**Kick-off: telescopic 19-inch rack rails with support ledges**

Our telecom customers service steel enclosures in 19-inch cabinets 600 mm deep. Today they unscrew the enclosure and hold it by hand. We need a left and right rail that carry it on ledges and let it be drawn out.

**Enclosure**
- Up to 30 kg, 395 mm wide and 350 mm deep.
- The floor is 1 mm steel, drilled to our pattern for M4 screws. The side walls cannot be drilled.
- Each side of the front panel has a lug 14 mm high, held by one M6 screw in the middle of the rack unit.

**Cabinet**
- IEC 60297 posts: 9.5 mm square holes, 465.1 mm apart across the rack and 31.75 mm apart in the unit. The opening is 450 mm.
- The front faces of the front and rear posts are 400 to 500 mm apart.
- At 400 mm, the slide may stand at most 10 mm behind the rear post's front face.
- Rails and ledges take one rack unit, 44.45 mm, behind the posts too.
- Dry, heated rooms.

**Use**
- Draw out at least 350 mm, so that the whole enclosure is in front of the posts.
- Running pull at most 30 N; sag at the tip at most 10 mm with 30 kg.
- Stay shut by themselves until pulled with 10 to 40 N.
- Survive running into either end at 0.3 m/s.
- Fully drawn, the enclosure is freed by finger, without tools, and two people lift it away.

**Business**
- 25,000 pairs a year.
- At most 3 kg a pair with hardware, as one person holds a rail while screwing it in.
- Factory cost at most €18 a pair.

We have presses, machining, welding, roll forming, moulding and assembly in house. Regular suppliers cover castings, extrusions, springs, plating, painting, rubber, bearings and fasteners.

# The design

**What a drawn-out enclosure does to a rail**

The heaviest enclosure weighs 30 kg, so each rail carries 150 N. With the slide right out, that load acts about 210 mm in front of the fixed member. The rail is a cantilever, and its supports carry much more than the weight.

The ends matter too. At 0.3 m/s, 30 kg holds ½ × 30 × 0.3² = 1.35 J, or 0.68 J a rail. Something soft must absorb that in a few millimetres.

**Three members, on balls**

A two-member slide has fewer pieces. But with posts 400 mm apart it can be only about 410 mm long, and a 350 mm stroke leaves 60 mm of overlap. With supports 50 mm apart, the front one carries 150 × (175 + 50) / 50 = 675 N, and any play grows sevenfold at the tip.

Three members, at most 400 mm long, give 215 + 175 = 390 mm. The outer ball groups stay 118 mm apart, and the front one carries 150 × 356 / 118 = 450 N.

Plastic glide pads would be cheaper than balls. The outer supports of both rails together carry about 1,500 N, so friction of 0.2 would cost 300 N against the 30 N allowed. Balls it is: 4 mm outside, 5 mm inside.

**One strip for three sections**

Aluminium extrusions would need hardened wires in their grooves. The €18 aim rules out those extra pieces. At about 20,000 m of each section a year, roll forming pays for its tools, so all three members come from 1.2 mm S355 strip, pierced flat, rolled, cropped and zinc plated. Rolling asks for one section all along. Tabs are bent afterwards.

The outer member is a channel 45 × 14 mm, with a groove in each flange corner. The intermediate flange has two seats, with a crest standing 1.4 mm up between them, so the outer balls hold it sideways as well as vertically. The inner balls run under the same crest.

A ridge in the intermediate web passes 0.6 mm above the bracket screws' heads. At the front outer balls this member carries 150 × 238 = 35,700 N mm. With a section modulus of about 640 mm³ that is 56 MPa in vertical bending, against a yield of 355.

A 40 mm slide would keep its brackets inside the rack unit, but would sag roughly a third more. I chose 45 mm, but the overlap reported below can't stay.

**Setting the depth between posts**

A row of holes would set the depth in steps, while posts can stand anywhere. The rear bracket therefore slides along the outer member, and one M4 screw clamps it through a long slot. It covers 379.5 to 537.5 mm between post faces. With posts 500 mm apart, its flanges still hold 96 mm of the slide, and they take the tilting moment. The front bracket has two screws and no adjustment.

Brackets and ledges are 1.5 mm DC01, pressed in progressive dies and powder coated with the threads masked. The mass limit settles the gauges: members of 1.5 mm and sheet of 2 mm would add about 0.7 kg and bring the pair to 3.3 kg.

The front ear has slots for rack screws and cage nuts, and a clinched M6 standoff for the panel lug, whose 14 mm fit in the 31.75 − 12 = 19.75 mm between the screw heads. The rear ear lies in front of its post and has two tapped M6 collars, so it is screwed from behind without cage nuts. Standoff and collars enter the square holes, so the rear ears seat flat; the front ones lie on the cage nuts' hooks. Ten M6 × 20 rack screws are packed: two for each of the four ears and one for each panel lug. With the front ears' four alone, a rail left loose at the rear could tip down under a drawn-out enclosure.

**Ledges under the floor**

As the side walls cannot be drilled, an angle ledge is bolted to each inner member with five M4 screws. Its 40 mm leg carries the floor: 150 N at the very tip gives 150 × 40 / 133 = 45 MPa at the bend. Tapped collars take M4 × 6 screws from inside the enclosure. They end 22.0 mm below the rail's middle, just inside the unit's 22.2.

**Stopping, holding shut and letting go**

- Pulling out: a release lever in the inner member catches a lug on the intermediate member's front buffer. Two prongs at that member's rear run into a stop pad on the outer member. The stops lie in series, so one pad cushions both: with 5 mm of give, 2 × 0.68 / 0.005 = 270 N a rail.
- Shutting: the inner member's front tab pushes the buffer, and the prongs meet the foot of a rear bumper. With 4.5 mm of give that is 300 N. The bumper's round nose snaps into a notch in the inner member and holds the rail shut.
- Letting go: a screwed stop would need a tool. The lever is an acetal hoop, which a finger bends over the lug.

Pad and bumper are moulded TPU. The buffer is nylon. Buffer and lever are heat staked through hollow studs, which saves screws and nuts.

**Keeping the balls in place**

Each outer retainer is an acetal strip with ten balls at each end, where they resist tilting best. The balls snap into its pockets. The inner cage is 0.5 mm steel with 30 balls, each held by two pinched fingers. Every ball carrier travels half as far as its member, and stops put back one that has crept.

**Bought parts and assembly**

Balls, M4 screws and nuts, standoffs, rack screws and cage nuts are standard. Balls of graded sizes set the play for each batch of members.

1. Bolt the brackets to the empty outer member. Stake the lever into the inner member and bolt on the ledge.
2. Load cage and retainers with greased balls, and feed the cage into the intermediate member.
3. Hook in the stop pad. Slide the retainers into the outer member on a loading mandrel, which the intermediate member then pushes out.
4. Bend the outer member's rear tab, snap on the bumper and stake the buffer.
5. Push in the inner member until its lever clicks.

**Check against the brief**

- 30 kg: 56 MPa in the intermediate member; proof load to be tested.
- Drawn length: met, 390 mm.
- Posts 400 to 500 mm apart: met. At 400 mm the slide stands at most 4 mm behind the rear post's face.
- 450 mm opening: not assured. With the ears centred on the post holes, the rails measure about 449.3 mm over their screw ends, which leaves 0.35 mm a side, but the 8.7 mm standoff can shift 0.4 mm in its hole, and the 7.5 mm collars 1 mm in theirs. The ears must set the slides further in; the enclosure leaves 3.5 mm a side for that.
- Enclosure width: met, with 402 mm between the ledge screws.
- One rack unit: missed. Ears (44 mm), ledges and screws fit only with the ears centred in height, as 0.2 mm is spare; standoff and collars must fill their holes better. The slide is 45 mm high, and the brackets are 48.7 mm and stand 2.1 mm into the units above and below, behind the posts. The slide must come down to 40 mm, with brackets of 43.7 mm, and its sag and strength be worked out again. In front, the rack screws have no cup washers, which would stand 1.4 mm into the next units: the 12 mm screw heads end at 15.9 + 6 = 21.9 mm, inside the unit's 22.2.
- Running pull and sag: to be tested.
- Holding force: to be tested; I expect about 20 N a pair.
- End stops at 0.3 m/s: missed by calculation. The weak piece is the inner member's front tab. With 300 N at the top of the lug's front face its root sees about 340 MPa, and about 455 if the force acts halfway up, which is above yield. The bumper must give more, which may cost some stroke; how much has to be worked out for the lower slide's narrower tab, then tested. Its prongs get narrower too, beside the same screw heads, so bumper and stop pad must both be worked out for them.
- Release by finger: about 6 N a lever by calculation; to be tested. The enclosure comes away with its ledges and inner members.
- Dry rooms: zinc and powder suit them; tabs bent after plating need a look for cracked zinc.
- Mass: met, 2.63 kg.
- Cost: not costed; the sum against €18 is due before release. One strip gauge, staked plastics and pressed threads serve it.

One more weak spot remains. A sideways pull of 250 N on top of 30 kg may bring the intermediate member's lip edge to about 395 MPa, above the yield of 355; this is an estimate still to be tested. The lip must be made stronger when the section is redrawn for 40 mm, and its stress worked out again.

Not yet in the model that follows:

- Slide height, bumper, stop pad, the stronger lip, and the ears' place and fit: these hold up its release.

design.py (build123d, millimetres) builds the pieces and their assembly, and ends with product, the parts list, where each made piece names the folder of its shop programs.

FILE: design.py
"""Telescopic 19-inch rack rails with support ledges: a pair of three-member ball slides, 30 kg, full extension."""
from math import atan2, cos, degrees, hypot, pi, radians, sin, sqrt

from build123d import *


# In each piece of a rail, x runs inward from the back of the outer member, y rearward from its front end, z up from its middle.
LENGTH, HEIGHT = 400, 45
WIDTH = 14
MIDDLE_TRAVEL, INNER_TRAVEL = 215, 175  # the two stages of the stroke
RETAINER_TRAVEL, CAGE_TRAVEL = MIDDLE_TRAVEL / 2, INNER_TRAVEL / 2
SPARE = 3  # left before and behind each ball retainer at full stroke, while the stop pad gives
M4_HOLE = 4.5
FRONT_SCREWS, REAR_SCREW = (65, 125), 365
LEDGE_SCREWS = (35, 205, 259, 313, 345)
RAIL_SPACING = 208

# Outer member
OUTER_T, OUTER_LIP = 1.2, 4.5
OUTER_HOLES = (*FRONT_SCREWS, 237, 252, 298, 344, 354, REAR_SCREW)
OUTER_SLOT, OUTER_SLOT_Y = (9, M4_HOLE), 183

# Balls: a row in each corner of the outer flange, and one between intermediate and inner member; all run in grooves
OUTER_BALL, INNER_BALL = 4, 5
PLAY = 0.02  # between a ball and each raceway; balls of graded sizes set it for each batch of members
SEAT_R, RACE_R = OUTER_BALL / 2 + PLAY, INNER_BALL / 2 + PLAY
OUTER_ROWS, OUTER_ROW_Z = (OUTER_T + SEAT_R, WIDTH - OUTER_T - SEAT_R), HEIGHT / 2 - OUTER_T - SEAT_R

# Intermediate member
MIDDLE_T, MIDDLE_R, MIDDLE_X, MIDDLE_FRONT, MIDDLE_REAR = 1.2, 1.8, 2.2, 3, 380
LIP, LIP_ANGLE = 1.25, 55  # the lip hangs past the ball seats, and stiffens the member sideways
RIDGE_X, RIDGE_HALF, RIDGE_FOOT = 4.6, 8.8, 12.2  # the ridge in its web clears the screw heads
RIDGE_TOP = RIDGE_X + MIDDLE_T / 2
ACCESS, ACCESS_YS = (14, 8), (48, 70, 150)  # windows to the heads of the front bracket's screws

# Inner member
INNER_T, INNER_R, INNER_REAR, INNER_WRAP = 1.2, 1.8, 396, 27
INNER_X, INNER_TAB_Y, FRONT_TAB_TIP, REAR_TAB_TIP = WIDTH - INNER_T / 2, 391, 5, 7.4
INNER_HOLES, INNER_SLOT, INNER_SLOT_Y = (*LEDGE_SCREWS, 62, 365), (9, M4_HOLE), 49
FORK_W, FORK_DEPTH = 7, 2.8  # the rear tab's notch, which grips the bumper's nose and passes the buffer's lug

# Ball cage: each ball lies on the edges of its pocket, and two fingers are pinched over it
CAGE_T, CAGE_R, CAGE_LENGTH, CAGE_REAR = 0.5, 0.6, 152, 302
CAGE_X, CAGE_SIDE_X, CAGE_RIDGE_HALF, CAGE_RIDGE_FOOT = 6.05, 3.45, 9.9, 12.3
CAGE_TIP_X, CAGE_DROP = 13, 1.1
POCKET_BACK, POCKET_FRONT, POCKET_HALF, POCKET_MOUTH = 2.4, 2.05, 3.5, 2.5  # from the ball's centre, but the mouth's whole width
FINGER_W, FINGER_R, FINGER_WRAP = 1.6, (INNER_BALL + CAGE_T) / 2 + 0.05, 25
POCKET_YS = [CAGE_REAR - CAGE_LENGTH / 2 + 10 * i for i in range(-7, 8)]
WINDOW, WINDOW_YS = (18, 8), [CAGE_REAR - CAGE_LENGTH / 2 + 28 * i for i in range(-2, 3)]

# Ball retainer: the balls snap into round pockets at its ends
RETAINER_LENGTH, RETAINER_T, RETAINER_POCKET, CREST_ROOM = 148, 2, OUTER_BALL + 0.2, 0.3
RETAINER_W = OUTER_ROWS[1] - OUTER_ROWS[0] + RETAINER_T
RETAINER_REAR = MIDDLE_REAR - MIDDLE_T - RETAINER_TRAVEL - SPARE
RETAINER_POCKETS = [(x - WIDTH / 2, end * y) for x in OUTER_ROWS for end in (1, -1) for y in range(47, 72, 6)]

# Tabs, bent square after rolling: y of the outer face, the way it lay, width, height, corner radius
INNER_TABS = [(0, -1, 18, INNER_X - FRONT_TAB_TIP, 1.5), (INNER_TAB_Y, 1, 16, INNER_X - REAR_TAB_TIP, 1.5)]
TONGUES = [(y, -1, 14, 28, 2) for y in (256, 356)]  # the slide's own mounting tongues, which stay flat
PAD_TAB = (134, 1, 13, 3, 0.5)  # backs the stop pad
BUMPER_TAB, BARB, BARB_H, BARB_ANGLE = (398.5, 1, 16, 5.9, 0), 0.6, 2, 60  # an arrowhead on its tip snaps through the bumper
PRONG, PRONG_Z = (MIDDLE_REAR, 1, 4.6, 3, 0.5), 6.5  # two pass the screw heads, and meet the stop pad and the bumper
RETAINER_STOP = (RETAINER_REAR - RETAINER_LENGTH - RETAINER_TRAVEL - SPARE, 1, 2.6, 2.8, 0.5)  # in each outer flange
CREST_TAB = (MIDDLE_REAR, 1, 2.2, 2.7, 0.5)  # behind each ball retainer
CAGE_STOP = (CAGE_REAR, -1, 8, 2.1, 0.3)  # lies under the way of the inner member's rear tab

# Rear bumper with its detent, and the stop pad that cushions the end of the pull
FIT, GIVE = 0.2, 4.5  # room round the tabs; how far the bumper's foot gives before the inner member meets its body
BUMPER_W, BUMPER_TOP, FOOT_W, FOOT_SLOT, FOOT_SLOT_Z = 19, 9.8, 17.6, (8, 3), 5.5
NOSE, NOSE_BORE = 8.4, 5
PAD_W, PAD_T, PAD_FRONT, PAD_REAR = 17.6, 2.4, FRONT_SCREWS[1] + 4.5, MIDDLE_REAR - MIDDLE_T - MIDDLE_TRAVEL

# Front buffer: its lug stops the release lever, and takes the inner member's front tab when the slide shuts
STUD, STUD_HOLE, STUD_BORE, STUD_HEAD, STUD_HEAD_H = 6, 6.1, 3, 8.4, 1  # buffer and lever are heat staked
BUFFER_W, BUFFER_T, BUFFER_REAR, BUFFER_STUDS = 16, 1.2, 25, (9, 19)
BUFFER_HOLES = (STUD_HOLE, 6.6)  # the front one locates it; the rear one (ISO 273 medium) takes up the scatter of the studs' distance
LUG_W, LUG_TOP, LUG_REAR, LUG_RAMP = 6, 9.8, 14, (1.3, 3)

# Release lever: a hoop that lies in the line of the pull; a finger presses it over the lug, and the inner member comes off
LEVER_W, LEVER_T, LEVER_X, LEVER_CATCH, LEVER_RAMP = 16, 2, 7.4, LUG_REAR + INNER_TRAVEL, (1.5, 3)
LEVER_FRONT, LEVER_ROOT, LEVER_TIP = LEVER_CATCH - 64, LEVER_CATCH - 40, LEVER_CATCH + 7
LEVER_STUDS, SINK = (LEVER_FRONT + 6, LEVER_ROOT - 6), 0.8  # their heads lie flush under the ledge

# Brackets. The ears follow IEC 60297: holes 31.75 apart in the unit, 8.75 inside the edge of a 482.6 panel
SHEET, BEND_R, CORNER = 1.5, 1.5, 3
BRACKET_HALF, FLANGE_X, FLANGE_CORNER, RELIEF = HEIGHT / 2 + 0.35 + SHEET, 11, 1, 2
EAR_H, EAR_HOLE_X, EAR_PITCH, EAR_SLOT = 44, -12.7, 31.75, (11.5, 7)
EAR_TIP_X, RELIEF_Z = EAR_HOLE_X - 8.75, BRACKET_HALF - SHEET - BEND_R
THREAD, CLINCH_HOLE, EAR_COLLAR = 6, 8.7, 1.8  # M6; the front standoff and the rear collars enter the posts' 9.5 square holes
EAR_ZS = (EAR_PITCH / 2, -EAR_PITCH / 2)
FRONT_BRACKET = (-5.5, 6.5, 137)  # y of the ear's outer face, and of the near and the far end of the flanges
REAR_BRACKET = (388.5, 380, 196)
DEPTH_SLOT, HANG_HOLE, HANG_HOLE_Y = (220, 378), 3, 202

LEDGE_FRONT, LEDGE_REAR, LEDGE_TOP, LEDGE_BOTTOM, LEDGE_TIP_X = 2, 358, 11.5, -18.5, 54
LEDGE_THREAD, LEDGE_COLLAR = 4, 1.4  # M4; the screws come down through the enclosure's floor, and end inside the rack unit
LEDGE_HOLES = [(36, 40 + 145 * i) for i in range(3)] + [(42, 351)]

BASE, TOP = (Align.CENTER, Align.CENTER, Align.MIN), (Align.CENTER, Align.CENTER, Align.MAX)


def polar(centre, length, angle):
    return centre[0] + length * cos(radians(angle)), centre[1] + length * sin(radians(angle))


# The intermediate flange has a seat for each outer row, and a crest that stands 1.4 up between the two; the inner balls run under it
SEAT, CREST_R, GROOVE_R, SHEET_R = SEAT_R + MIDDLE_T / 2, RACE_R + MIDDLE_T / 2, RACE_R + INNER_T / 2, BEND_R + SHEET / 2
RACE = RACE_X, RACE_Z = WIDTH / 2, OUTER_ROW_Z - sqrt((SEAT + CREST_R) ** 2 - (WIDTH / 2 - OUTER_ROWS[0]) ** 2)
SHOULDER = MIDDLE_X + MIDDLE_R, OUTER_ROW_Z - sqrt((SEAT + MIDDLE_R) ** 2 - (MIDDLE_X + MIDDLE_R - OUTER_ROWS[0]) ** 2)
LIP_BEND = OUTER_ROWS[1], OUTER_ROW_Z - SEAT - MIDDLE_R
INNER_SHOULDER = polar(RACE, GROOVE_R + INNER_R, INNER_WRAP - 90)
MIDDLE_END, CAGE_Z = MIDDLE_REAR - 2 * MIDDLE_T, RACE_Z - CAGE_DROP

# Mid-lines of the sections' upper halves: the two ends, and between them each bend's centre and radius (+ left, - right)
OUTER_PATH = [(OUTER_T / 2, 0, 0), *[(x, OUTER_ROW_Z, -SEAT_R - OUTER_T / 2) for x in OUTER_ROWS], (WIDTH - OUTER_T / 2, HEIGHT / 2 - OUTER_LIP, 0)]
MIDDLE_PATH = [(RIDGE_X, 0, 0), (RIDGE_X - MIDDLE_R, RIDGE_HALF, MIDDLE_R), (MIDDLE_X + MIDDLE_R, RIDGE_FOOT, -MIDDLE_R), (*SHOULDER, -MIDDLE_R),
               (OUTER_ROWS[0], OUTER_ROW_Z, SEAT), (*RACE, -CREST_R), (OUTER_ROWS[1], OUTER_ROW_Z, SEAT), (*LIP_BEND, -MIDDLE_R),
               (*polar(polar(LIP_BEND, MIDDLE_R, 90 - LIP_ANGLE), LIP, -LIP_ANGLE), 0)]
INNER_PATH = [(INNER_X, 0, 0), (INNER_X - INNER_R, INNER_SHOULDER[1], INNER_R), (*INNER_SHOULDER, INNER_R), (*RACE, -GROOVE_R),
              (*polar(polar(RACE, GROOVE_R, 270 - INNER_WRAP), LIP, 180 - INNER_WRAP), 0)]
CAGE_PATH = [(CAGE_X, 0, 0), (CAGE_X - CAGE_R, CAGE_RIDGE_HALF, CAGE_R), (CAGE_SIDE_X + CAGE_R, CAGE_RIDGE_FOOT, -CAGE_R),
             (CAGE_SIDE_X + CAGE_R, CAGE_Z - CAGE_R, -CAGE_R), (CAGE_TIP_X, CAGE_Z, 0)]
FINGER_PATH = [(POCKET_HALF, -CAGE_DROP, 0), (POCKET_HALF, CAGE_R - CAGE_DROP, -CAGE_R), (0, 0, FINGER_R),
               (*polar(polar((0, 0), FINGER_R, FINGER_WRAP), 0.1, FINGER_WRAP + 90), 0)]  # about its ball's centre
BRACKET_PATH = [(-SHEET / 2, 0, 0), (BEND_R, RELIEF_Z, -SHEET_R), (FLANGE_X, BRACKET_HALF - SHEET / 2, 0)]
LEDGE_PATH = [(WIDTH + SHEET / 2, LEDGE_TOP, 0), (WIDTH + SHEET + BEND_R, LEDGE_BOTTOM + SHEET + BEND_R, SHEET_R),
              (LEDGE_TIP_X, LEDGE_BOTTOM + SHEET / 2, 0)]


def ear_path(ear_y, near, _):
    """Mid-line of a bracket's ear, seen from above."""
    way = 1 if ear_y > near else -1
    return [(-SHEET / 2, near, 0), (-SHEET - BEND_R, ear_y - way * (SHEET + BEND_R), way * SHEET_R), (EAR_TIP_X, ear_y - way * SHEET / 2, 0)]


def straights(path):
    """Length and heading of the straights before, between and after the bends of a mid-line."""
    runs = []
    for (x0, z0, r0), (x1, z1, r1) in zip(path, path[1:]):
        length = sqrt(max(0, hypot(x1 - x0, z1 - z0) ** 2 - (r1 - r0) ** 2))
        runs.append((length, degrees(atan2(z1 - z0, x1 - x0) - atan2(r1 - r0, length))))
    return runs


def turn(before, after):
    return (after - before + 180) % 360 - 180


def strip(path, t, mirrored=False):
    """The section of a bent strip of thickness t."""
    runs, point = straights(path), path[0][:2]
    with BuildSketch() as section:
        with BuildLine():
            for (length, heading), (_, after), (_, _, r) in zip(runs, runs[1:] + runs[-1:], path[1:]):
                if length > 0.001:
                    point = PolarLine(point, length, heading) @ 1
                if r:
                    point = JernArc(point, polar((0, 0), 1, heading), abs(r), turn(heading, after)) @ 1
        trace(line_width=t)
        if mirrored:
            mirror(about=Plane.XZ)
    return section.sketch


def tab_blank(tab, t):
    """The root's y and the flat length of a tab, whose inside radius is t."""
    face, way, _, height, _ = tab
    return face - 2 * t * way, height + (pi / 2 - 1) * 1.5 * t


def open_finger():
    """Mid-line of a cage's finger as it leaves the die: upright, so that the ball drops in."""
    leg = strip(FINGER_PATH, CAGE_T).area / CAGE_T - pi / 2 * CAGE_R
    return [*FINGER_PATH[:2], (POCKET_HALF - CAGE_R, CAGE_R - CAGE_DROP + leg, 0)]


# Features that several pieces share; each works on the piece being built
def profile(path, t, start, end, mirrored=True):
    """Extrudes a section along the rail."""
    extrude(Plane.XZ.offset(-start) * strip(path, t, mirrored), end - start, dir=(0, 1, 0))


def pierce(x, ys, length, width=None, rotation=0):
    """Round holes, or slots, along the middle of the web that lies at x."""
    with BuildSketch(Plane.YZ.offset(x)) as holes:
        with Locations([(y, 0) for y in ys]):
            SlotOverall(length, width, rotation) if width else Circle(length / 2)
    extrude(holes.sketch, SHEET, both=True, mode=Mode.SUBTRACT)


def lance(tab, t, origin, up, bent, along=Vector(0, 1, 0)):
    """Frees a tab in the sheet whose middle passes through origin, and bends it toward up. Gives the plane at its tip."""
    _, way, width, height, radius = tab
    root, length = tab_blank(tab, t)
    sheet = Plane(along * root + origin, x_dir=along * way, z_dir=up)
    path = [(0, 0, 0), (0, 1.5 * t, 1.5 * t), (1.5 * t, height, 0)] if bent else [(0, 0, 0), (length, 0, 0)]
    with BuildSketch(sheet) as window:
        Rectangle(length + t, width + 2 * t, align=(Align.MIN, Align.CENTER))
    with BuildPart() as tongue:
        extrude(Plane.XZ * strip(path, t), width / 2, both=True)
        if radius:
            fillet(tongue.faces().sort_by(Axis.Z if bent else Axis.X)[-1].edges().sort_by(SortBy.LENGTH)[:2], radius)
    extrude(window.sketch, t / 2, both=True, mode=Mode.SUBTRACT)
    add(sheet * tongue.part)
    return Plane(sheet.location * Pos(path[-1][0], 0, path[-1][1]) * Rot(Y=-90 * bent))


def collars(face, places, thread, height):
    """Tapped collars, drawn out of the sheet on the side of this face."""
    with Locations([face * Pos(*place) for place in places]):
        Cylinder((thread + SHEET) / 2, height, align=BASE)
        Cylinder(thread / 2, 2 * (height + SHEET), mode=Mode.SUBTRACT)


def make_outer_member(bent=True):
    with BuildPart() as member:
        profile(OUTER_PATH, OUTER_T, 0, LENGTH)
        for tongue in TONGUES:
            lance(tongue, OUTER_T, (OUTER_T / 2, 0, 0), (1, 0, 0), False)
        pierce(0, OUTER_HOLES, M4_HOLE)
        pierce(0, [OUTER_SLOT_Y], *OUTER_SLOT)
        lance(PAD_TAB, OUTER_T, (OUTER_T / 2, 0, 0), (1, 0, 0), bent)
        for side in (1, -1):
            lance(RETAINER_STOP, OUTER_T, (RACE_X, 0, side * (HEIGHT - OUTER_T) / 2), (0, 0, -side), bent)
        tip = lance(BUMPER_TAB, OUTER_T, (OUTER_T / 2, 0, 0), (1, 0, 0), bent)
        with BuildSketch(tip):  # the arrowhead
            Trapezoid(BUMPER_TAB[2] + 2 * BARB, BARB_H, BARB_ANGLE, rotation=-90, align=(Align.CENTER, Align.MIN))
        extrude(amount=OUTER_T / 2, both=True)
    return member.part


def make_intermediate_member(bent=True):
    with BuildPart() as member:
        profile(MIDDLE_PATH, MIDDLE_T, MIDDLE_FRONT, MIDDLE_END)
        pierce(RIDGE_X, ACCESS_YS, *ACCESS)
        for y, diameter in zip(BUFFER_STUDS, BUFFER_HOLES):
            pierce(RIDGE_X, [y], diameter)
        lance(CAGE_STOP, MIDDLE_T, (RIDGE_X, 0, 0), (1, 0, 0), bent)
        for side in (1, -1):
            lance(PRONG, MIDDLE_T, (RIDGE_X, 0, side * PRONG_Z), (-1, 0, 0), bent)
            lance(CREST_TAB, MIDDLE_T, (RACE_X, 0, side * (RACE_Z + CREST_R - 0.1)), (0, 0, side), bent)
    return member.part


def make_inner_member(bent=True):
    with BuildPart() as member:
        profile(INNER_PATH, INNER_T, 0, INNER_REAR)
        pierce(INNER_X, INNER_HOLES, M4_HOLE)
        pierce(INNER_X, [INNER_SLOT_Y], *INNER_SLOT, rotation=90)
        with Locations([Pos(WIDTH, y, 0) * Rot(Y=90) for y in LEVER_STUDS]):
            CounterSinkHole(STUD_HOLE / 2, STUD_HOLE / 2 + SINK, INNER_T, 90)
        _, rear_tip = [lance(tab, INNER_T, (INNER_X, 0, 0), (-1, 0, 0), bent) for tab in INNER_TABS]
        with BuildSketch(rear_tip):  # the fork
            RectangleRounded(2 * FORK_DEPTH, FORK_W, INNER_T / 2)
        extrude(amount=INNER_T / 2, both=True, mode=Mode.SUBTRACT)
    return member.part


def make_ball_cage(pinched=True):
    with BuildPart() as finger:
        extrude(Plane.YZ * strip(FINGER_PATH if pinched else open_finger(), CAGE_T), FINGER_W / 2, both=True)
    with BuildPart() as cage:
        profile(CAGE_PATH, CAGE_T, CAGE_REAR - CAGE_LENGTH, CAGE_REAR)
        pierce(CAGE_X, WINDOW_YS, *WINDOW)
        with BuildSketch(Plane.XY.offset(CAGE_Z), Plane.XY.offset(-CAGE_Z)):
            with Locations([(RACE_X - POCKET_BACK, y) for y in POCKET_YS]):
                Rectangle(POCKET_BACK + POCKET_FRONT, 2 * POCKET_HALF, align=(Align.MIN, Align.CENTER))
                Rectangle(CAGE_TIP_X, POCKET_MOUTH, align=(Align.MIN, Align.CENTER))
        extrude(amount=CAGE_T, both=True, mode=Mode.SUBTRACT)
        with Locations([Pos(RACE_X, y, 0) * Rot(X=a) * Pos(Z=RACE_Z) * Rot(Z=b) for y in POCKET_YS for a in (0, 180) for b in (0, 180)]):
            add(finger.part)
    return cage.part


def make_ball_retainer():
    with BuildPart() as retainer:
        with BuildSketch():
            RectangleRounded(RETAINER_W, RETAINER_LENGTH, 0.5)
        extrude(amount=RETAINER_T / 2, both=True)
        with Locations((0, 0, RACE_Z - OUTER_ROW_Z)):  # room for the crest
            Cylinder(CREST_R + MIDDLE_T / 2 + CREST_ROOM, RETAINER_LENGTH, rotation=(90, 0, 0), mode=Mode.SUBTRACT)
        chamfer(retainer.edges().filter_by(GeomType.CIRCLE).group_by(SortBy.RADIUS)[-1], 0.7)  # room for the bend of the crest's tab
        with Locations(RETAINER_POCKETS):
            Sphere(RETAINER_POCKET / 2, mode=Mode.SUBTRACT)
    return retainer.part


def bumper_root_room():
    """Room for the bend at the root of the bumper's tab."""
    face, _, width, _, _ = BUMPER_TAB
    return Pos(OUTER_T, face - OUTER_T, 0) * Box(2 * OUTER_T, 2 * OUTER_T, width + FIT, mode=Mode.PRIVATE)


def make_bumper():
    face, _, width, height, _ = BUMPER_TAB
    body_y, nose_y = INNER_TAB_Y + GIVE, INNER_TAB_Y - INNER_T - sqrt(NOSE**2 - FORK_W**2) / 2
    with BuildPart() as bumper:
        with BuildSketch(Plane.YZ.offset(OUTER_T)):  # body, round the tab
            with Locations(((body_y + LENGTH) / 2, 0)):
                RectangleRounded(LENGTH - body_y, BUMPER_W, 0.5)
        extrude(amount=BUMPER_TOP - OUTER_T)
        with BuildSketch(Plane.YZ.offset(OUTER_T)):  # the long, low foot cushions the intermediate member
            with Locations(((MIDDLE_REAR + face) / 2, 0)):
                RectangleRounded(face - MIDDLE_REAR, FOOT_W, 0.5)
            with Locations([(body_y - FOOT_SLOT[0] / 2, z) for z in (FOOT_SLOT_Z, -FOOT_SLOT_Z)]):
                SlotOverall(*FOOT_SLOT, mode=Mode.SUBTRACT)
        extrude(amount=RIDGE_TOP - OUTER_T)
        with BuildSketch(Plane.YZ.offset(RIDGE_TOP)):  # the round nose snaps through the inner member's fork
            with Locations((nose_y, 0)):
                Circle(NOSE / 2)
                Rectangle(INNER_TAB_Y - nose_y, FORK_W, align=(Align.MIN, Align.CENTER))
        extrude(amount=BUMPER_TOP - RIDGE_TOP)
        with BuildSketch(Plane.YZ):  # hollow of the nose, and slot for the tab
            with Locations((nose_y, 0)):
                Circle(NOSE_BORE / 2)
            with Locations((face - OUTER_T / 2, 0)):
                Rectangle(OUTER_T, width)
        extrude(amount=BUMPER_TOP, mode=Mode.SUBTRACT)
        with BuildSketch(Plane.YZ.offset(OUTER_T / 2 + height - FIT)):  # the step that the barbs catch over
            with Locations((face - OUTER_T, 0)):
                Rectangle(BUMPER_W, BUMPER_W, align=(Align.MIN, Align.CENTER))
        extrude(amount=BUMPER_TOP, mode=Mode.SUBTRACT)
        add(bumper_root_room(), mode=Mode.SUBTRACT)
    return bumper.part


def make_stop_pad():
    """Hooked over its tab, and shut in under the intermediate member's ridge."""
    face, _, width, _, _ = PAD_TAB
    with BuildPart() as pad:
        with BuildSketch(Plane.YZ.offset(OUTER_T)):
            with Locations(((PAD_FRONT + PAD_REAR) / 2, 0)):
                RectangleRounded(PAD_REAR - PAD_FRONT, PAD_W, 0.5)
            with Locations((face - OUTER_T, 0)):
                Rectangle(2 * OUTER_T, width, mode=Mode.SUBTRACT)
        extrude(amount=PAD_T)
        chamfer(pad.faces().sort_by(Axis.Y)[-1].edges().sort_by(Axis.X)[-1], 0.4)  # room for the prongs' bends
    return pad.part

def make_buffer(staked=True):
    rise, run = LUG_RAMP
    head_d, head_h = (STUD_HEAD, STUD_HEAD_H) if staked else (STUD, STUD_HEAD_H * (STUD_HEAD**2 - STUD_BORE**2) / (STUD**2 - STUD_BORE**2))
    with BuildPart() as buffer:
        with BuildSketch(Plane.YZ.offset(RIDGE_TOP)):  # base, which also stops the cage
            with Locations(((INNER_T + BUFFER_REAR) / 2, 0)):
                RectangleRounded(BUFFER_REAR - INNER_T, BUFFER_W, 1)
        extrude(amount=BUFFER_T)
        with BuildSketch():  # lug, with a lead-in for the lever
            Polygon((RIDGE_TOP, INNER_T), (LUG_TOP - rise, INNER_T), (LUG_TOP, INNER_T + run), (LUG_TOP, LUG_REAR), (RIDGE_TOP, LUG_REAR), align=None)
        extrude(amount=LUG_W / 2, both=True)
        with Locations([Pos(RIDGE_TOP - MIDDLE_T, y, 0) * Rot(Y=90) for y in BUFFER_STUDS]):  # hollow studs
            Cylinder(STUD / 2, MIDDLE_T, align=BASE)
            Cylinder(head_d / 2, head_h, align=TOP)
            Cylinder(STUD_BORE / 2, WIDTH, mode=Mode.SUBTRACT)
    return buffer.part


def lever_room():
    """The way of the buffer's lug through the release lever, and the hollows beside the two ribs of its root."""
    with BuildPart(mode=Mode.PRIVATE) as room:
        with BuildSketch(Plane.YZ):
            with Locations((LEVER_FRONT, 0)):
                Rectangle(LEVER_ROOT - LEVER_T - LEVER_FRONT, LEVER_W, align=(Align.MIN, Align.CENTER))
                Rectangle(LEVER_ROOT - LEVER_FRONT, FORK_W + 2 * LEVER_T, align=(Align.MIN, Align.CENTER), mode=Mode.SUBTRACT)
                Rectangle(LEVER_CATCH - LEVER_FRONT, FORK_W, align=(Align.MIN, Align.CENTER))
        extrude(amount=LUG_TOP + 2 * FIT)
    return room.part


def make_release_lever(staked=True):
    (rise, run), web, back = LEVER_RAMP, WIDTH - INNER_T, LEVER_X + LEVER_T
    with BuildPart() as lever:
        with BuildSketch() as side:
            Polygon((LEVER_X, LEVER_FRONT), (web, LEVER_FRONT), (web, LEVER_ROOT), (back, LEVER_ROOT), (back, LEVER_TIP),
                    (LEVER_X + rise, LEVER_TIP), (LEVER_X, LEVER_TIP - run), align=None)
            fillet(side.vertices().sort_by_distance((back, LEVER_ROOT))[0], 0.8)
        extrude(amount=LEVER_W / 2, both=True)
        add(lever_room(), mode=Mode.SUBTRACT)
        with Locations([Pos(WIDTH, y, 0) * Rot(Y=90) for y in LEVER_STUDS]):  # hollow studs
            Cylinder(STUD / 2, INNER_T, align=TOP)
            if staked:
                Cone(STUD_HOLE / 2, STUD_HOLE / 2 + SINK, SINK, align=TOP)
            else:
                Cylinder(STUD / 2, SINK / 2, align=BASE)
            Cylinder(STUD_BORE / 2, WIDTH, mode=Mode.SUBTRACT)
    return lever.part


def channel_with_ear(ear_y, near, far):
    with BuildPart() as bracket:
        extrude(strip(ear_path(ear_y, near, far), SHEET), EAR_H / 2, both=True)
        fillet(bracket.faces().sort_by(Axis.X)[0].edges().filter_by(Axis.Y), CORNER)
        with BuildSketch(Plane.YZ):  # reliefs at the ends of the flanges
            with Locations([(near + (RELIEF if ear_y > near else -RELIEF) / 2, z) for z in (RELIEF_Z + RELIEF, -RELIEF_Z - RELIEF)]):
                SlotCenterToCenter(2 * RELIEF, RELIEF, rotation=90)
        extrude(amount=-SHEET, mode=Mode.SUBTRACT)
        profile(BRACKET_PATH, SHEET, min(near, far), max(near, far))
        fillet(bracket.edges().filter_by(Axis.Z).group_by(Axis.X)[-1], FLANGE_CORNER)
    return bracket.part


def make_front_bracket():
    with BuildPart() as bracket:
        add(channel_with_ear(*FRONT_BRACKET))
        pierce(0, FRONT_SCREWS, M4_HOLE)
        with BuildSketch(Plane.XZ.offset(-FRONT_BRACKET[0])):
            with Locations([(EAR_HOLE_X, z) for z in EAR_ZS]):
                SlotOverall(*EAR_SLOT)
            with Locations((EAR_HOLE_X, 0)):
                Circle(CLINCH_HOLE / 2)
        extrude(amount=-SHEET, mode=Mode.SUBTRACT)
    return bracket.part


def make_rear_bracket():
    with BuildPart() as bracket:
        add(channel_with_ear(*REAR_BRACKET))
        pierce(0, [sum(DEPTH_SLOT) / 2], DEPTH_SLOT[1] - DEPTH_SLOT[0] + M4_HOLE, M4_HOLE)
        pierce(0, [HANG_HOLE_Y], HANG_HOLE)
        collars(Pos(EAR_HOLE_X, REAR_BRACKET[0], 0) * Rot(X=-90), [(0, z) for z in EAR_ZS], THREAD, EAR_COLLAR)
    return bracket.part


def make_left_ledge():
    with BuildPart() as ledge:
        profile(LEDGE_PATH, SHEET, LEDGE_FRONT, LEDGE_REAR, mirrored=False)
        fillet(ledge.faces().sort_by(Axis.X)[-1].edges().filter_by(Axis.Z) + ledge.faces().sort_by(Axis.Z)[-1].edges().filter_by(Axis.X), CORNER)
        pierce(WIDTH, LEDGE_SCREWS, M4_HOLE)
        collars(Pos(Z=LEDGE_BOTTOM) * Rot(X=180), [(x, -y) for x, y in LEDGE_HOLES], LEDGE_THREAD, LEDGE_COLLAR)
    return ledge.part


def make_right_ledge():
    return make_left_ledge().mirror(Plane.YZ)


# Bought parts, at their standard sizes
PAN_HEADS = {4: (8, 3.1), 6: (12, 4.6)}  # ISO 7045: diameter and height


def make_ball(d):
    with BuildPart() as ball:
        Sphere(d / 2)
    return ball.part


def make_button_screw(length):  # ISO 7380 M4
    with BuildPart() as screw:
        with BuildSketch(Plane.XZ):
            with BuildLine():
                Polyline((1.55, 2.2), (0, 2.2), (0, -length), (1.55, -length), (2, 0.5 - length), (2, 0), (3.8, 0), (3.8, 0.3))
                RadiusArc((1.55, 2.2), (3.8, 0.3), 4.5)
            make_face()
        revolve()
        with BuildSketch(Plane.XY.offset(2.2)):
            RegularPolygon(1.25, 6, major_radius=False)
        extrude(amount=-1.3, mode=Mode.SUBTRACT)
    return screw.part


def make_pan_screw(d, length):
    head_d, head_h = PAN_HEADS[d]
    with BuildPart() as screw:
        Cylinder(head_d / 2, head_h, align=BASE)
        fillet(screw.edges().sort_by(Axis.Z)[-1], 0.55 * head_h)
        Cylinder(d / 2, length, align=TOP)
        chamfer(screw.edges().sort_by(Axis.Z)[0], 0.1 * d)
        with Locations((0, 0, head_h)), PolarLocations(0, 2, angular_range=180):
            Box(d, d / 5, head_h / 2, align=TOP, mode=Mode.SUBTRACT)
    return screw.part


def make_nut():  # ISO 4032 M4
    with BuildPart() as nut:
        Cylinder(4.1, 3.2, align=BASE)
        chamfer(nut.edges().filter_by(GeomType.CIRCLE), 0.5)
        with BuildSketch():
            RegularPolygon(3.5, 6, major_radius=False)
            Circle(2, mode=Mode.SUBTRACT)
        extrude(amount=3.2, mode=Mode.INTERSECT)
    return nut.part


def make_ear_standoff():  # self-clinching, M6 x 8
    with BuildPart() as standoff:
        Cylinder(CLINCH_HOLE / 2, 8, align=BASE)
        Hole(THREAD / 2)
    return standoff.part


def make_cage_nut():  # M6, for the 9.5 square hole of IEC 60297
    with BuildPart() as nut:
        with BuildSketch(Plane.YZ):  # the spring cage with its two hooks
            with BuildLine():
                FilletPolyline((0, 0.25), (6, 0.25), (6, 5.5), (4, 5.5), (4, 7.8), (5.6, 7.8), (4.2, 9.6), radius=0.4)
            trace(line_width=0.5)
            mirror(about=Plane.YZ)
        extrude(amount=6, both=True)
        with BuildSketch(Plane.YZ):
            with Locations((0, 6)):
                Rectangle(14, 4, align=(Align.CENTER, Align.MIN))
        shoulders = extrude(amount=2, mode=Mode.PRIVATE)
        with Locations((4, 0, 0), (-6, 0, 0)):
            add(shoulders, mode=Mode.SUBTRACT)
        with Locations((0, 0, 0.5)):
            Box(10.5, 10.5, 4.5, align=BASE)
        Hole(THREAD / 2)
    return nut.part


if __name__ == "__main__":
    LEFT = Pos(-RAIL_SPACING / 2, 0, BRACKET_HALF)
    RIGHT = Pos(RAIL_SPACING / 2, 0, BRACKET_HALF)
    SIDES, RAILS = ("left", "right"), (LEFT, RIGHT * Rot(Y=180))
    INWARD, OUTWARD, REARWARD = Rot(Y=90), Rot(Y=-90), Rot(X=-90)
    BRACKET_SCREWS = (*FRONT_SCREWS, REAR_SCREW)
    RETAINERS = [rail * Pos(RACE_X, RETAINER_REAR - RETAINER_LENGTH / 2, 0) * Rot(Y=a) * Pos(Z=OUTER_ROW_Z) for rail in RAILS for a in (0, 180)]
    # Two for each ear, and one for each panel lug
    RACK_SCREWS = [Pos(0, -23, PAN_HEADS[THREAD][1]) * at * Rot(X=180) for at in GridLocations(16, 16, 5, 2)]

    outer, middle, inner = make_outer_member(), make_intermediate_member(), make_inner_member()
    front_bracket, rear_bracket = make_front_bracket(), make_rear_bracket()
    cage, retainer, bumper, buffer = make_ball_cage(), make_ball_retainer(), make_bumper(), make_buffer()
    pad, lever = make_stop_pad(), make_release_lever()
    outer_ball, inner_ball = make_ball(OUTER_BALL), make_ball(INNER_BALL)
    button_screw, nut, ear_standoff = make_button_screw(6), make_nut(), make_ear_standoff()
    rack_screw, small_screw = make_pan_screw(THREAD, 20), make_pan_screw(4, 6)
    cage_nut = make_cage_nut()

    assembly = Compound(children=[
        *[rail * outer for rail in RAILS],  # Outer member
        *[rail * middle for rail in RAILS],  # Intermediate member
        *[rail * inner for rail in RAILS],  # Inner member
        *[rail * front_bracket for rail in RAILS],  # Front bracket
        *[rail * rear_bracket for rail in RAILS],  # Rear bracket
        LEFT * make_left_ledge(),  # Left ledge-1
        RIGHT * make_right_ledge(),  # Right ledge-1
        *[rail * cage for rail in RAILS],  # Ball cage
        *[place * retainer for place in RETAINERS],  # Ball retainer
        *[rail * bumper for rail in RAILS],  # Bumper
        *[rail * buffer for rail in RAILS],  # Buffer
        *[rail * pad for rail in RAILS],  # Stop pad
        *[rail * lever for rail in RAILS],  # Release lever
        *[place * Pos(x, y) * outer_ball for place in RETAINERS for x, y in RETAINER_POCKETS],  # Outer ball
        *[rail * Pos(RACE_X, y, z) * inner_ball for rail in RAILS for z in (RACE_Z, -RACE_Z) for y in POCKET_YS],  # Inner ball
        *[rail * Pos(OUTER_T, y, 0) * INWARD * button_screw for rail in RAILS for y in BRACKET_SCREWS],  # Bracket screw
        *[rail * Pos(-SHEET, y, 0) * OUTWARD * nut for rail in RAILS for y in BRACKET_SCREWS],  # Bracket nut
        *[rail * Pos(WIDTH - INNER_T, y, 0) * OUTWARD * button_screw for rail in RAILS for y in LEDGE_SCREWS],  # Ledge screw
        *[rail * Pos(WIDTH + SHEET, y, 0) * INWARD * nut for rail in RAILS for y in LEDGE_SCREWS],  # Ledge nut
        *[rail * Pos(EAR_HOLE_X, FRONT_BRACKET[0], 0) * REARWARD * ear_standoff for rail in RAILS],  # Ear standoff
        *[place * rack_screw for place in RACK_SCREWS],  # Rack screw
        *[Pos(0, -53, 0) * at * cage_nut for at in GridLocations(14, 14, 2, 2)],  # Cage nut
        *[Pos(-30, -49, PAN_HEADS[4][1]) * at * Rot(X=180) * small_screw for at in GridLocations(9, 9, 3, 2)],  # Enclosure screw
    ])

    def copies(name, count, batch=0):
        """The names of one batch of so many copies."""
        return [f"{name}-{batch * count + i + 1}" for i in range(count)]

    def slide(name, on, rail, travel, first_stop, last_stop, **more):
        """A slide along a rail, with the two copies that meet at each end of its travel."""
        joints.append({"name": name, "type": "slide", "on": on, "moves": name, "at": list(rail.position), "axis": [0, -1, 0], "range": travel, **more})
        stops.extend({"joint": name, "at": at, "between": pair} for at, pair in zip(travel, (first_stop, last_stop)))

    def put(what, way, travel=15):
        return {"put": what, "from": way, "travel": travel}

    PRESSED = degrees(atan2(WIDTH - INNER_T - LEVER_X - LEVER_T, LEVER_TIP - LEVER_ROOT))  # the release lever's tip meets the web
    bodies, joins, joints, stops, limbs, order = {"frame": []}, [], [], [], [], []
    for k, (side, rail, sign) in enumerate(zip(SIDES, RAILS, (1, -1))):
        OUTER, MIDDLE, INNER, FRONT, REAR, CAGE, BUMPER, BUFFER, PAD, LEVER, STANDOFF = (f"{name}-{k + 1}" for name in (
            "Outer member", "Intermediate member", "Inner member", "Front bracket", "Rear bracket", "Ball cage", "Bumper", "Buffer",
            "Stop pad", "Release lever", "Ear standoff"))
        LEDGE, strips = f"{side.title()} ledge-1", copies("Ball retainer", 2, k)
        bracket_screws, bracket_nuts = (copies(name, len(BRACKET_SCREWS), k) for name in ("Bracket screw", "Bracket nut"))
        ledge_screws, ledge_nuts = (copies(name, len(LEDGE_SCREWS), k) for name in ("Ledge screw", "Ledge nut"))
        outer_balls = [copies("Outer ball", len(RETAINER_POCKETS), 2 * k + i) for i in (0, 1)]
        inner_balls = [copies("Inner ball", len(POCKET_YS), 2 * k + i) for i in (0, 1)]
        inward, outward, edges = [sign, 0, 0], [-sign, 0, 0], ([0, 0, sign], [0, 0, -sign])

        bodies |= {f"{side} depth": [REAR],
                   **{f"{side} retainer {i + 1}": [strips[i], *outer_balls[i]] for i in (0, 1)},
                   f"{side} middle": [MIDDLE, BUFFER],
                   f"{side} cage": [CAGE, *inner_balls[0], *inner_balls[1]],
                   f"{side} inner": [INNER, LEVER, LEDGE, *ledge_screws, *ledge_nuts]}
        # The standoff is clinched: the sheet flows into a groove in its shank, before the powder coat
        joins += [[BUMPER, OUTER, "snap"], [STANDOFF, FRONT, "press"], [BUFFER, MIDDLE, "stake"], [LEVER, INNER, "stake"],
                  *[[ball, strips[i], "snap"] for i in (0, 1) for ball in outer_balls[i]]]

        # The rear bracket is set to the posts' distance, and clamped by its nut
        slot_end = [bracket_screws[-1], REAR]
        slide(f"{side} depth", "frame", rail, [y - REAR_SCREW for y in DEPTH_SLOT], slot_end, slot_end, holds_by=[bracket_nuts[-1], REAR])
        # Tabs put back a cage that has crept. No cage has to move first: it rolls along at half its member's speed
        for i in (0, 1):
            slide(f"{side} retainer {i + 1}", "frame", rail, [-RETAINER_TRAVEL - SPARE, RETAINER_TRAVEL + SPARE],
                  [strips[i], MIDDLE], [strips[i], OUTER])
        slide(f"{side} middle", "frame", rail, [0, MIDDLE_TRAVEL], [MIDDLE, BUMPER], [MIDDLE, PAD],
              after={f"{side} retainer {i + 1}": RETAINER_TRAVEL for i in (0, 1)})
        slide(f"{side} cage", f"{side} middle", rail, [0, CAGE_REAR - CAGE_LENGTH - BUFFER_REAR], [CAGE, MIDDLE], [CAGE, BUFFER])
        slide(f"{side} inner", f"{side} middle", rail, [0, INNER_TRAVEL], [INNER, BUFFER], [f"{side} release", BUFFER],
              after={f"{side} cage": CAGE_TRAVEL}, holds_by=[BUMPER, INNER])
        limbs.append({"name": f"{side} release", "of": LEVER, "box": [[0, LEVER_ROOT + 1, -LEVER_W], [WIDTH, LEVER_TIP + 1, LEVER_W]],
                      "at": list((rail * Pos(LEVER_X + LEVER_T / 2, LEVER_ROOT + 1, 0)).position), "axis": [0, 0, -sign], "range": [0, PRESSED]})

        # Brackets and ledge are bolted on while their members are still empty. The retainers are slid into the outer member from the rear,
        # along a loading mandrel, which the intermediate member then pushes out at the front. The bumper's tab is bent behind that member,
        # and the buffer is staked with the member drawn out. The inner member clicks in from the front
        order += [
            {"group": f"{side} front", "steps": [{"put": [FRONT]}, put([STANDOFF], [0, -1, 0])]},
            {"group": f"{side} inner", "steps": [{"put": [LEVER]}, put([INNER], inward), put([LEDGE], inward), put(ledge_screws, outward),
                                                 put(ledge_nuts, inward)]},
            {"group": f"{side} cage", "steps": [{"put": [CAGE]}, *[put(inner_balls[i], edges[i], INNER_BALL) for i in (0, 1)]]},
            *[{"group": f"{side} retainer {i + 1}", "steps": [{"put": [strips[i]]}, put(outer_balls[i], edges[i], OUTER_BALL)]} for i in (0, 1)],
            {"group": f"{side} middle", "steps": [{"put": [MIDDLE]}, put([f"@{side} cage"], [0, -1, 0], CAGE_REAR)]},
            {"group": f"{side} rail", "steps": [{"put": [OUTER]}, put([f"@{side} front"], outward), put([REAR], outward), put(bracket_screws, inward),
                                                put(bracket_nuts, outward), put([PAD], inward),
                                                *[put([f"@{side} retainer {i + 1}"], [0, 1, 0], LENGTH) for i in (0, 1)],
                                                put([f"@{side} middle"], [0, 1, 0], LENGTH + 10),
                                                put([BUMPER], inward), put([BUFFER], inward), put([f"@{side} inner"], [0, -1, 0], LENGTH + 10)]},
            put([f"@{side} rail"], [0, 0, 1], 60)]
    hardware = [copies("Rack screw", len(RACK_SCREWS)), copies("Cage nut", 4), copies("Enclosure screw", 6)]
    order += [put(parts, [0, 0, 1]) for parts in hardware]

    def made(folder, material, finish, **more):
        return {"folder": folder, "material": material, "finish": finish, **more}

    def stroke(middle, inner):
        travels = {"retainer 1": middle / 2, "retainer 2": middle / 2, "middle": middle, "cage": inner / 2, "inner": inner}
        return {"move": {f"{side} {name}": at for side in SIDES for name, at in travels.items()}, "seconds": 1.5}

    product = {
        "name": "Telescopic 19-inch rack rails",
        "yearly": 25000,
        "pieces": {
            "Outer member": made("outer_member", "structural steel S355", "zinc steel", set=True),
            "Intermediate member": made("intermediate_member", "structural steel S355", "zinc steel"),
            "Inner member": made("inner_member", "structural steel S355", "zinc steel"),
            "Front bracket": made("front_bracket", "steel DC01", "black paint"),
            "Rear bracket": made("rear_bracket", "steel DC01", "black paint"),
            "Left ledge": made("left_ledge", "steel DC01", "black paint"),
            "Right ledge": made("right_ledge", "steel DC01", "black paint"),
            "Ball cage": made("ball_cage", "steel DC01", "zinc steel", set=True),
            "Ball retainer": made("ball_retainer", "acetal (POM)", "black plastic"),
            "Bumper": made("bumper", "TPU", "black rubber"),
            "Buffer": made("buffer", "PA6", "black plastic", set=True),
            "Stop pad": made("stop_pad", "TPU", "black rubber"),
            "Release lever": made("release_lever", "acetal (POM)", "white plastic", set=True),
            "Outer ball": {"bought": f"BALL {OUTER_BALL}"},
            "Inner ball": {"bought": f"BALL {INNER_BALL}"},
            # The M4 screws of brackets and ledges are bought with a locking patch
            "Bracket screw": {"bought": "ISO7380 M4x6", "finish": "zinc steel"},
            "Bracket nut": {"bought": "ISO4032 M4", "finish": "zinc steel"},
            "Ledge screw": {"bought": "ISO7380 M4x6", "finish": "zinc steel"},
            "Ledge nut": {"bought": "ISO4032 M4", "finish": "blackened steel"},
            "Ear standoff": {"bought": "STANDOFF M6x8", "finish": "blackened steel"},
            "Rack screw": {"bought": "ISO7045 M6x20", "finish": "blackened steel"},
            "Cage nut": {"bought": "cage nut M6 for 9.5 square hole", "finish": "zinc steel", "material": "spring steel", "grams": 4,
                         "threads": [{"male": False, "d": THREAD, "pitch": 1, "from": [0, 0, 0.5], "to": [0, 0, 5]}]},
            "Enclosure screw": {"bought": "ISO7045 M4x6", "finish": "zinc steel"},
        },
        "bodies": bodies, "joins": joins, "joints": joints, "stops": stops, "limbs": limbs, "order": order,
        "show": [stroke(0, INNER_TRAVEL), stroke(MIDDLE_TRAVEL, INNER_TRAVEL), stroke(MIDDLE_TRAVEL, 0), stroke(0, 0)],
        "carries": [{"on": ["Left ledge-1", "Right ledge-1"], "newtons": 300}],
        "stands": False,
        "mounted": copies("Front bracket", 2) + copies("Rear bracket", 2),  # by the rack's posts, in use
        "beside": sum(hardware, []),
        "spec": {"rated_kg": 30, "grams": 2630,
                 "mates": [["Front bracket-1", "rack 19 rail"], ["Rear bracket-1", "rack 19 rail"], ["Ear standoff-1", "M6"], ["Rear bracket-1", "M6"],
                           ["Left ledge-1", "M4"]],
                 # The enclosure comes off with the ledges and the inner members, when both levers are pressed; the rest stays in the rack
                 "swap": {"pull": [0, -1, 0], "grip": "Left ledge-1", "release": "left release", "tools": True}},
    }
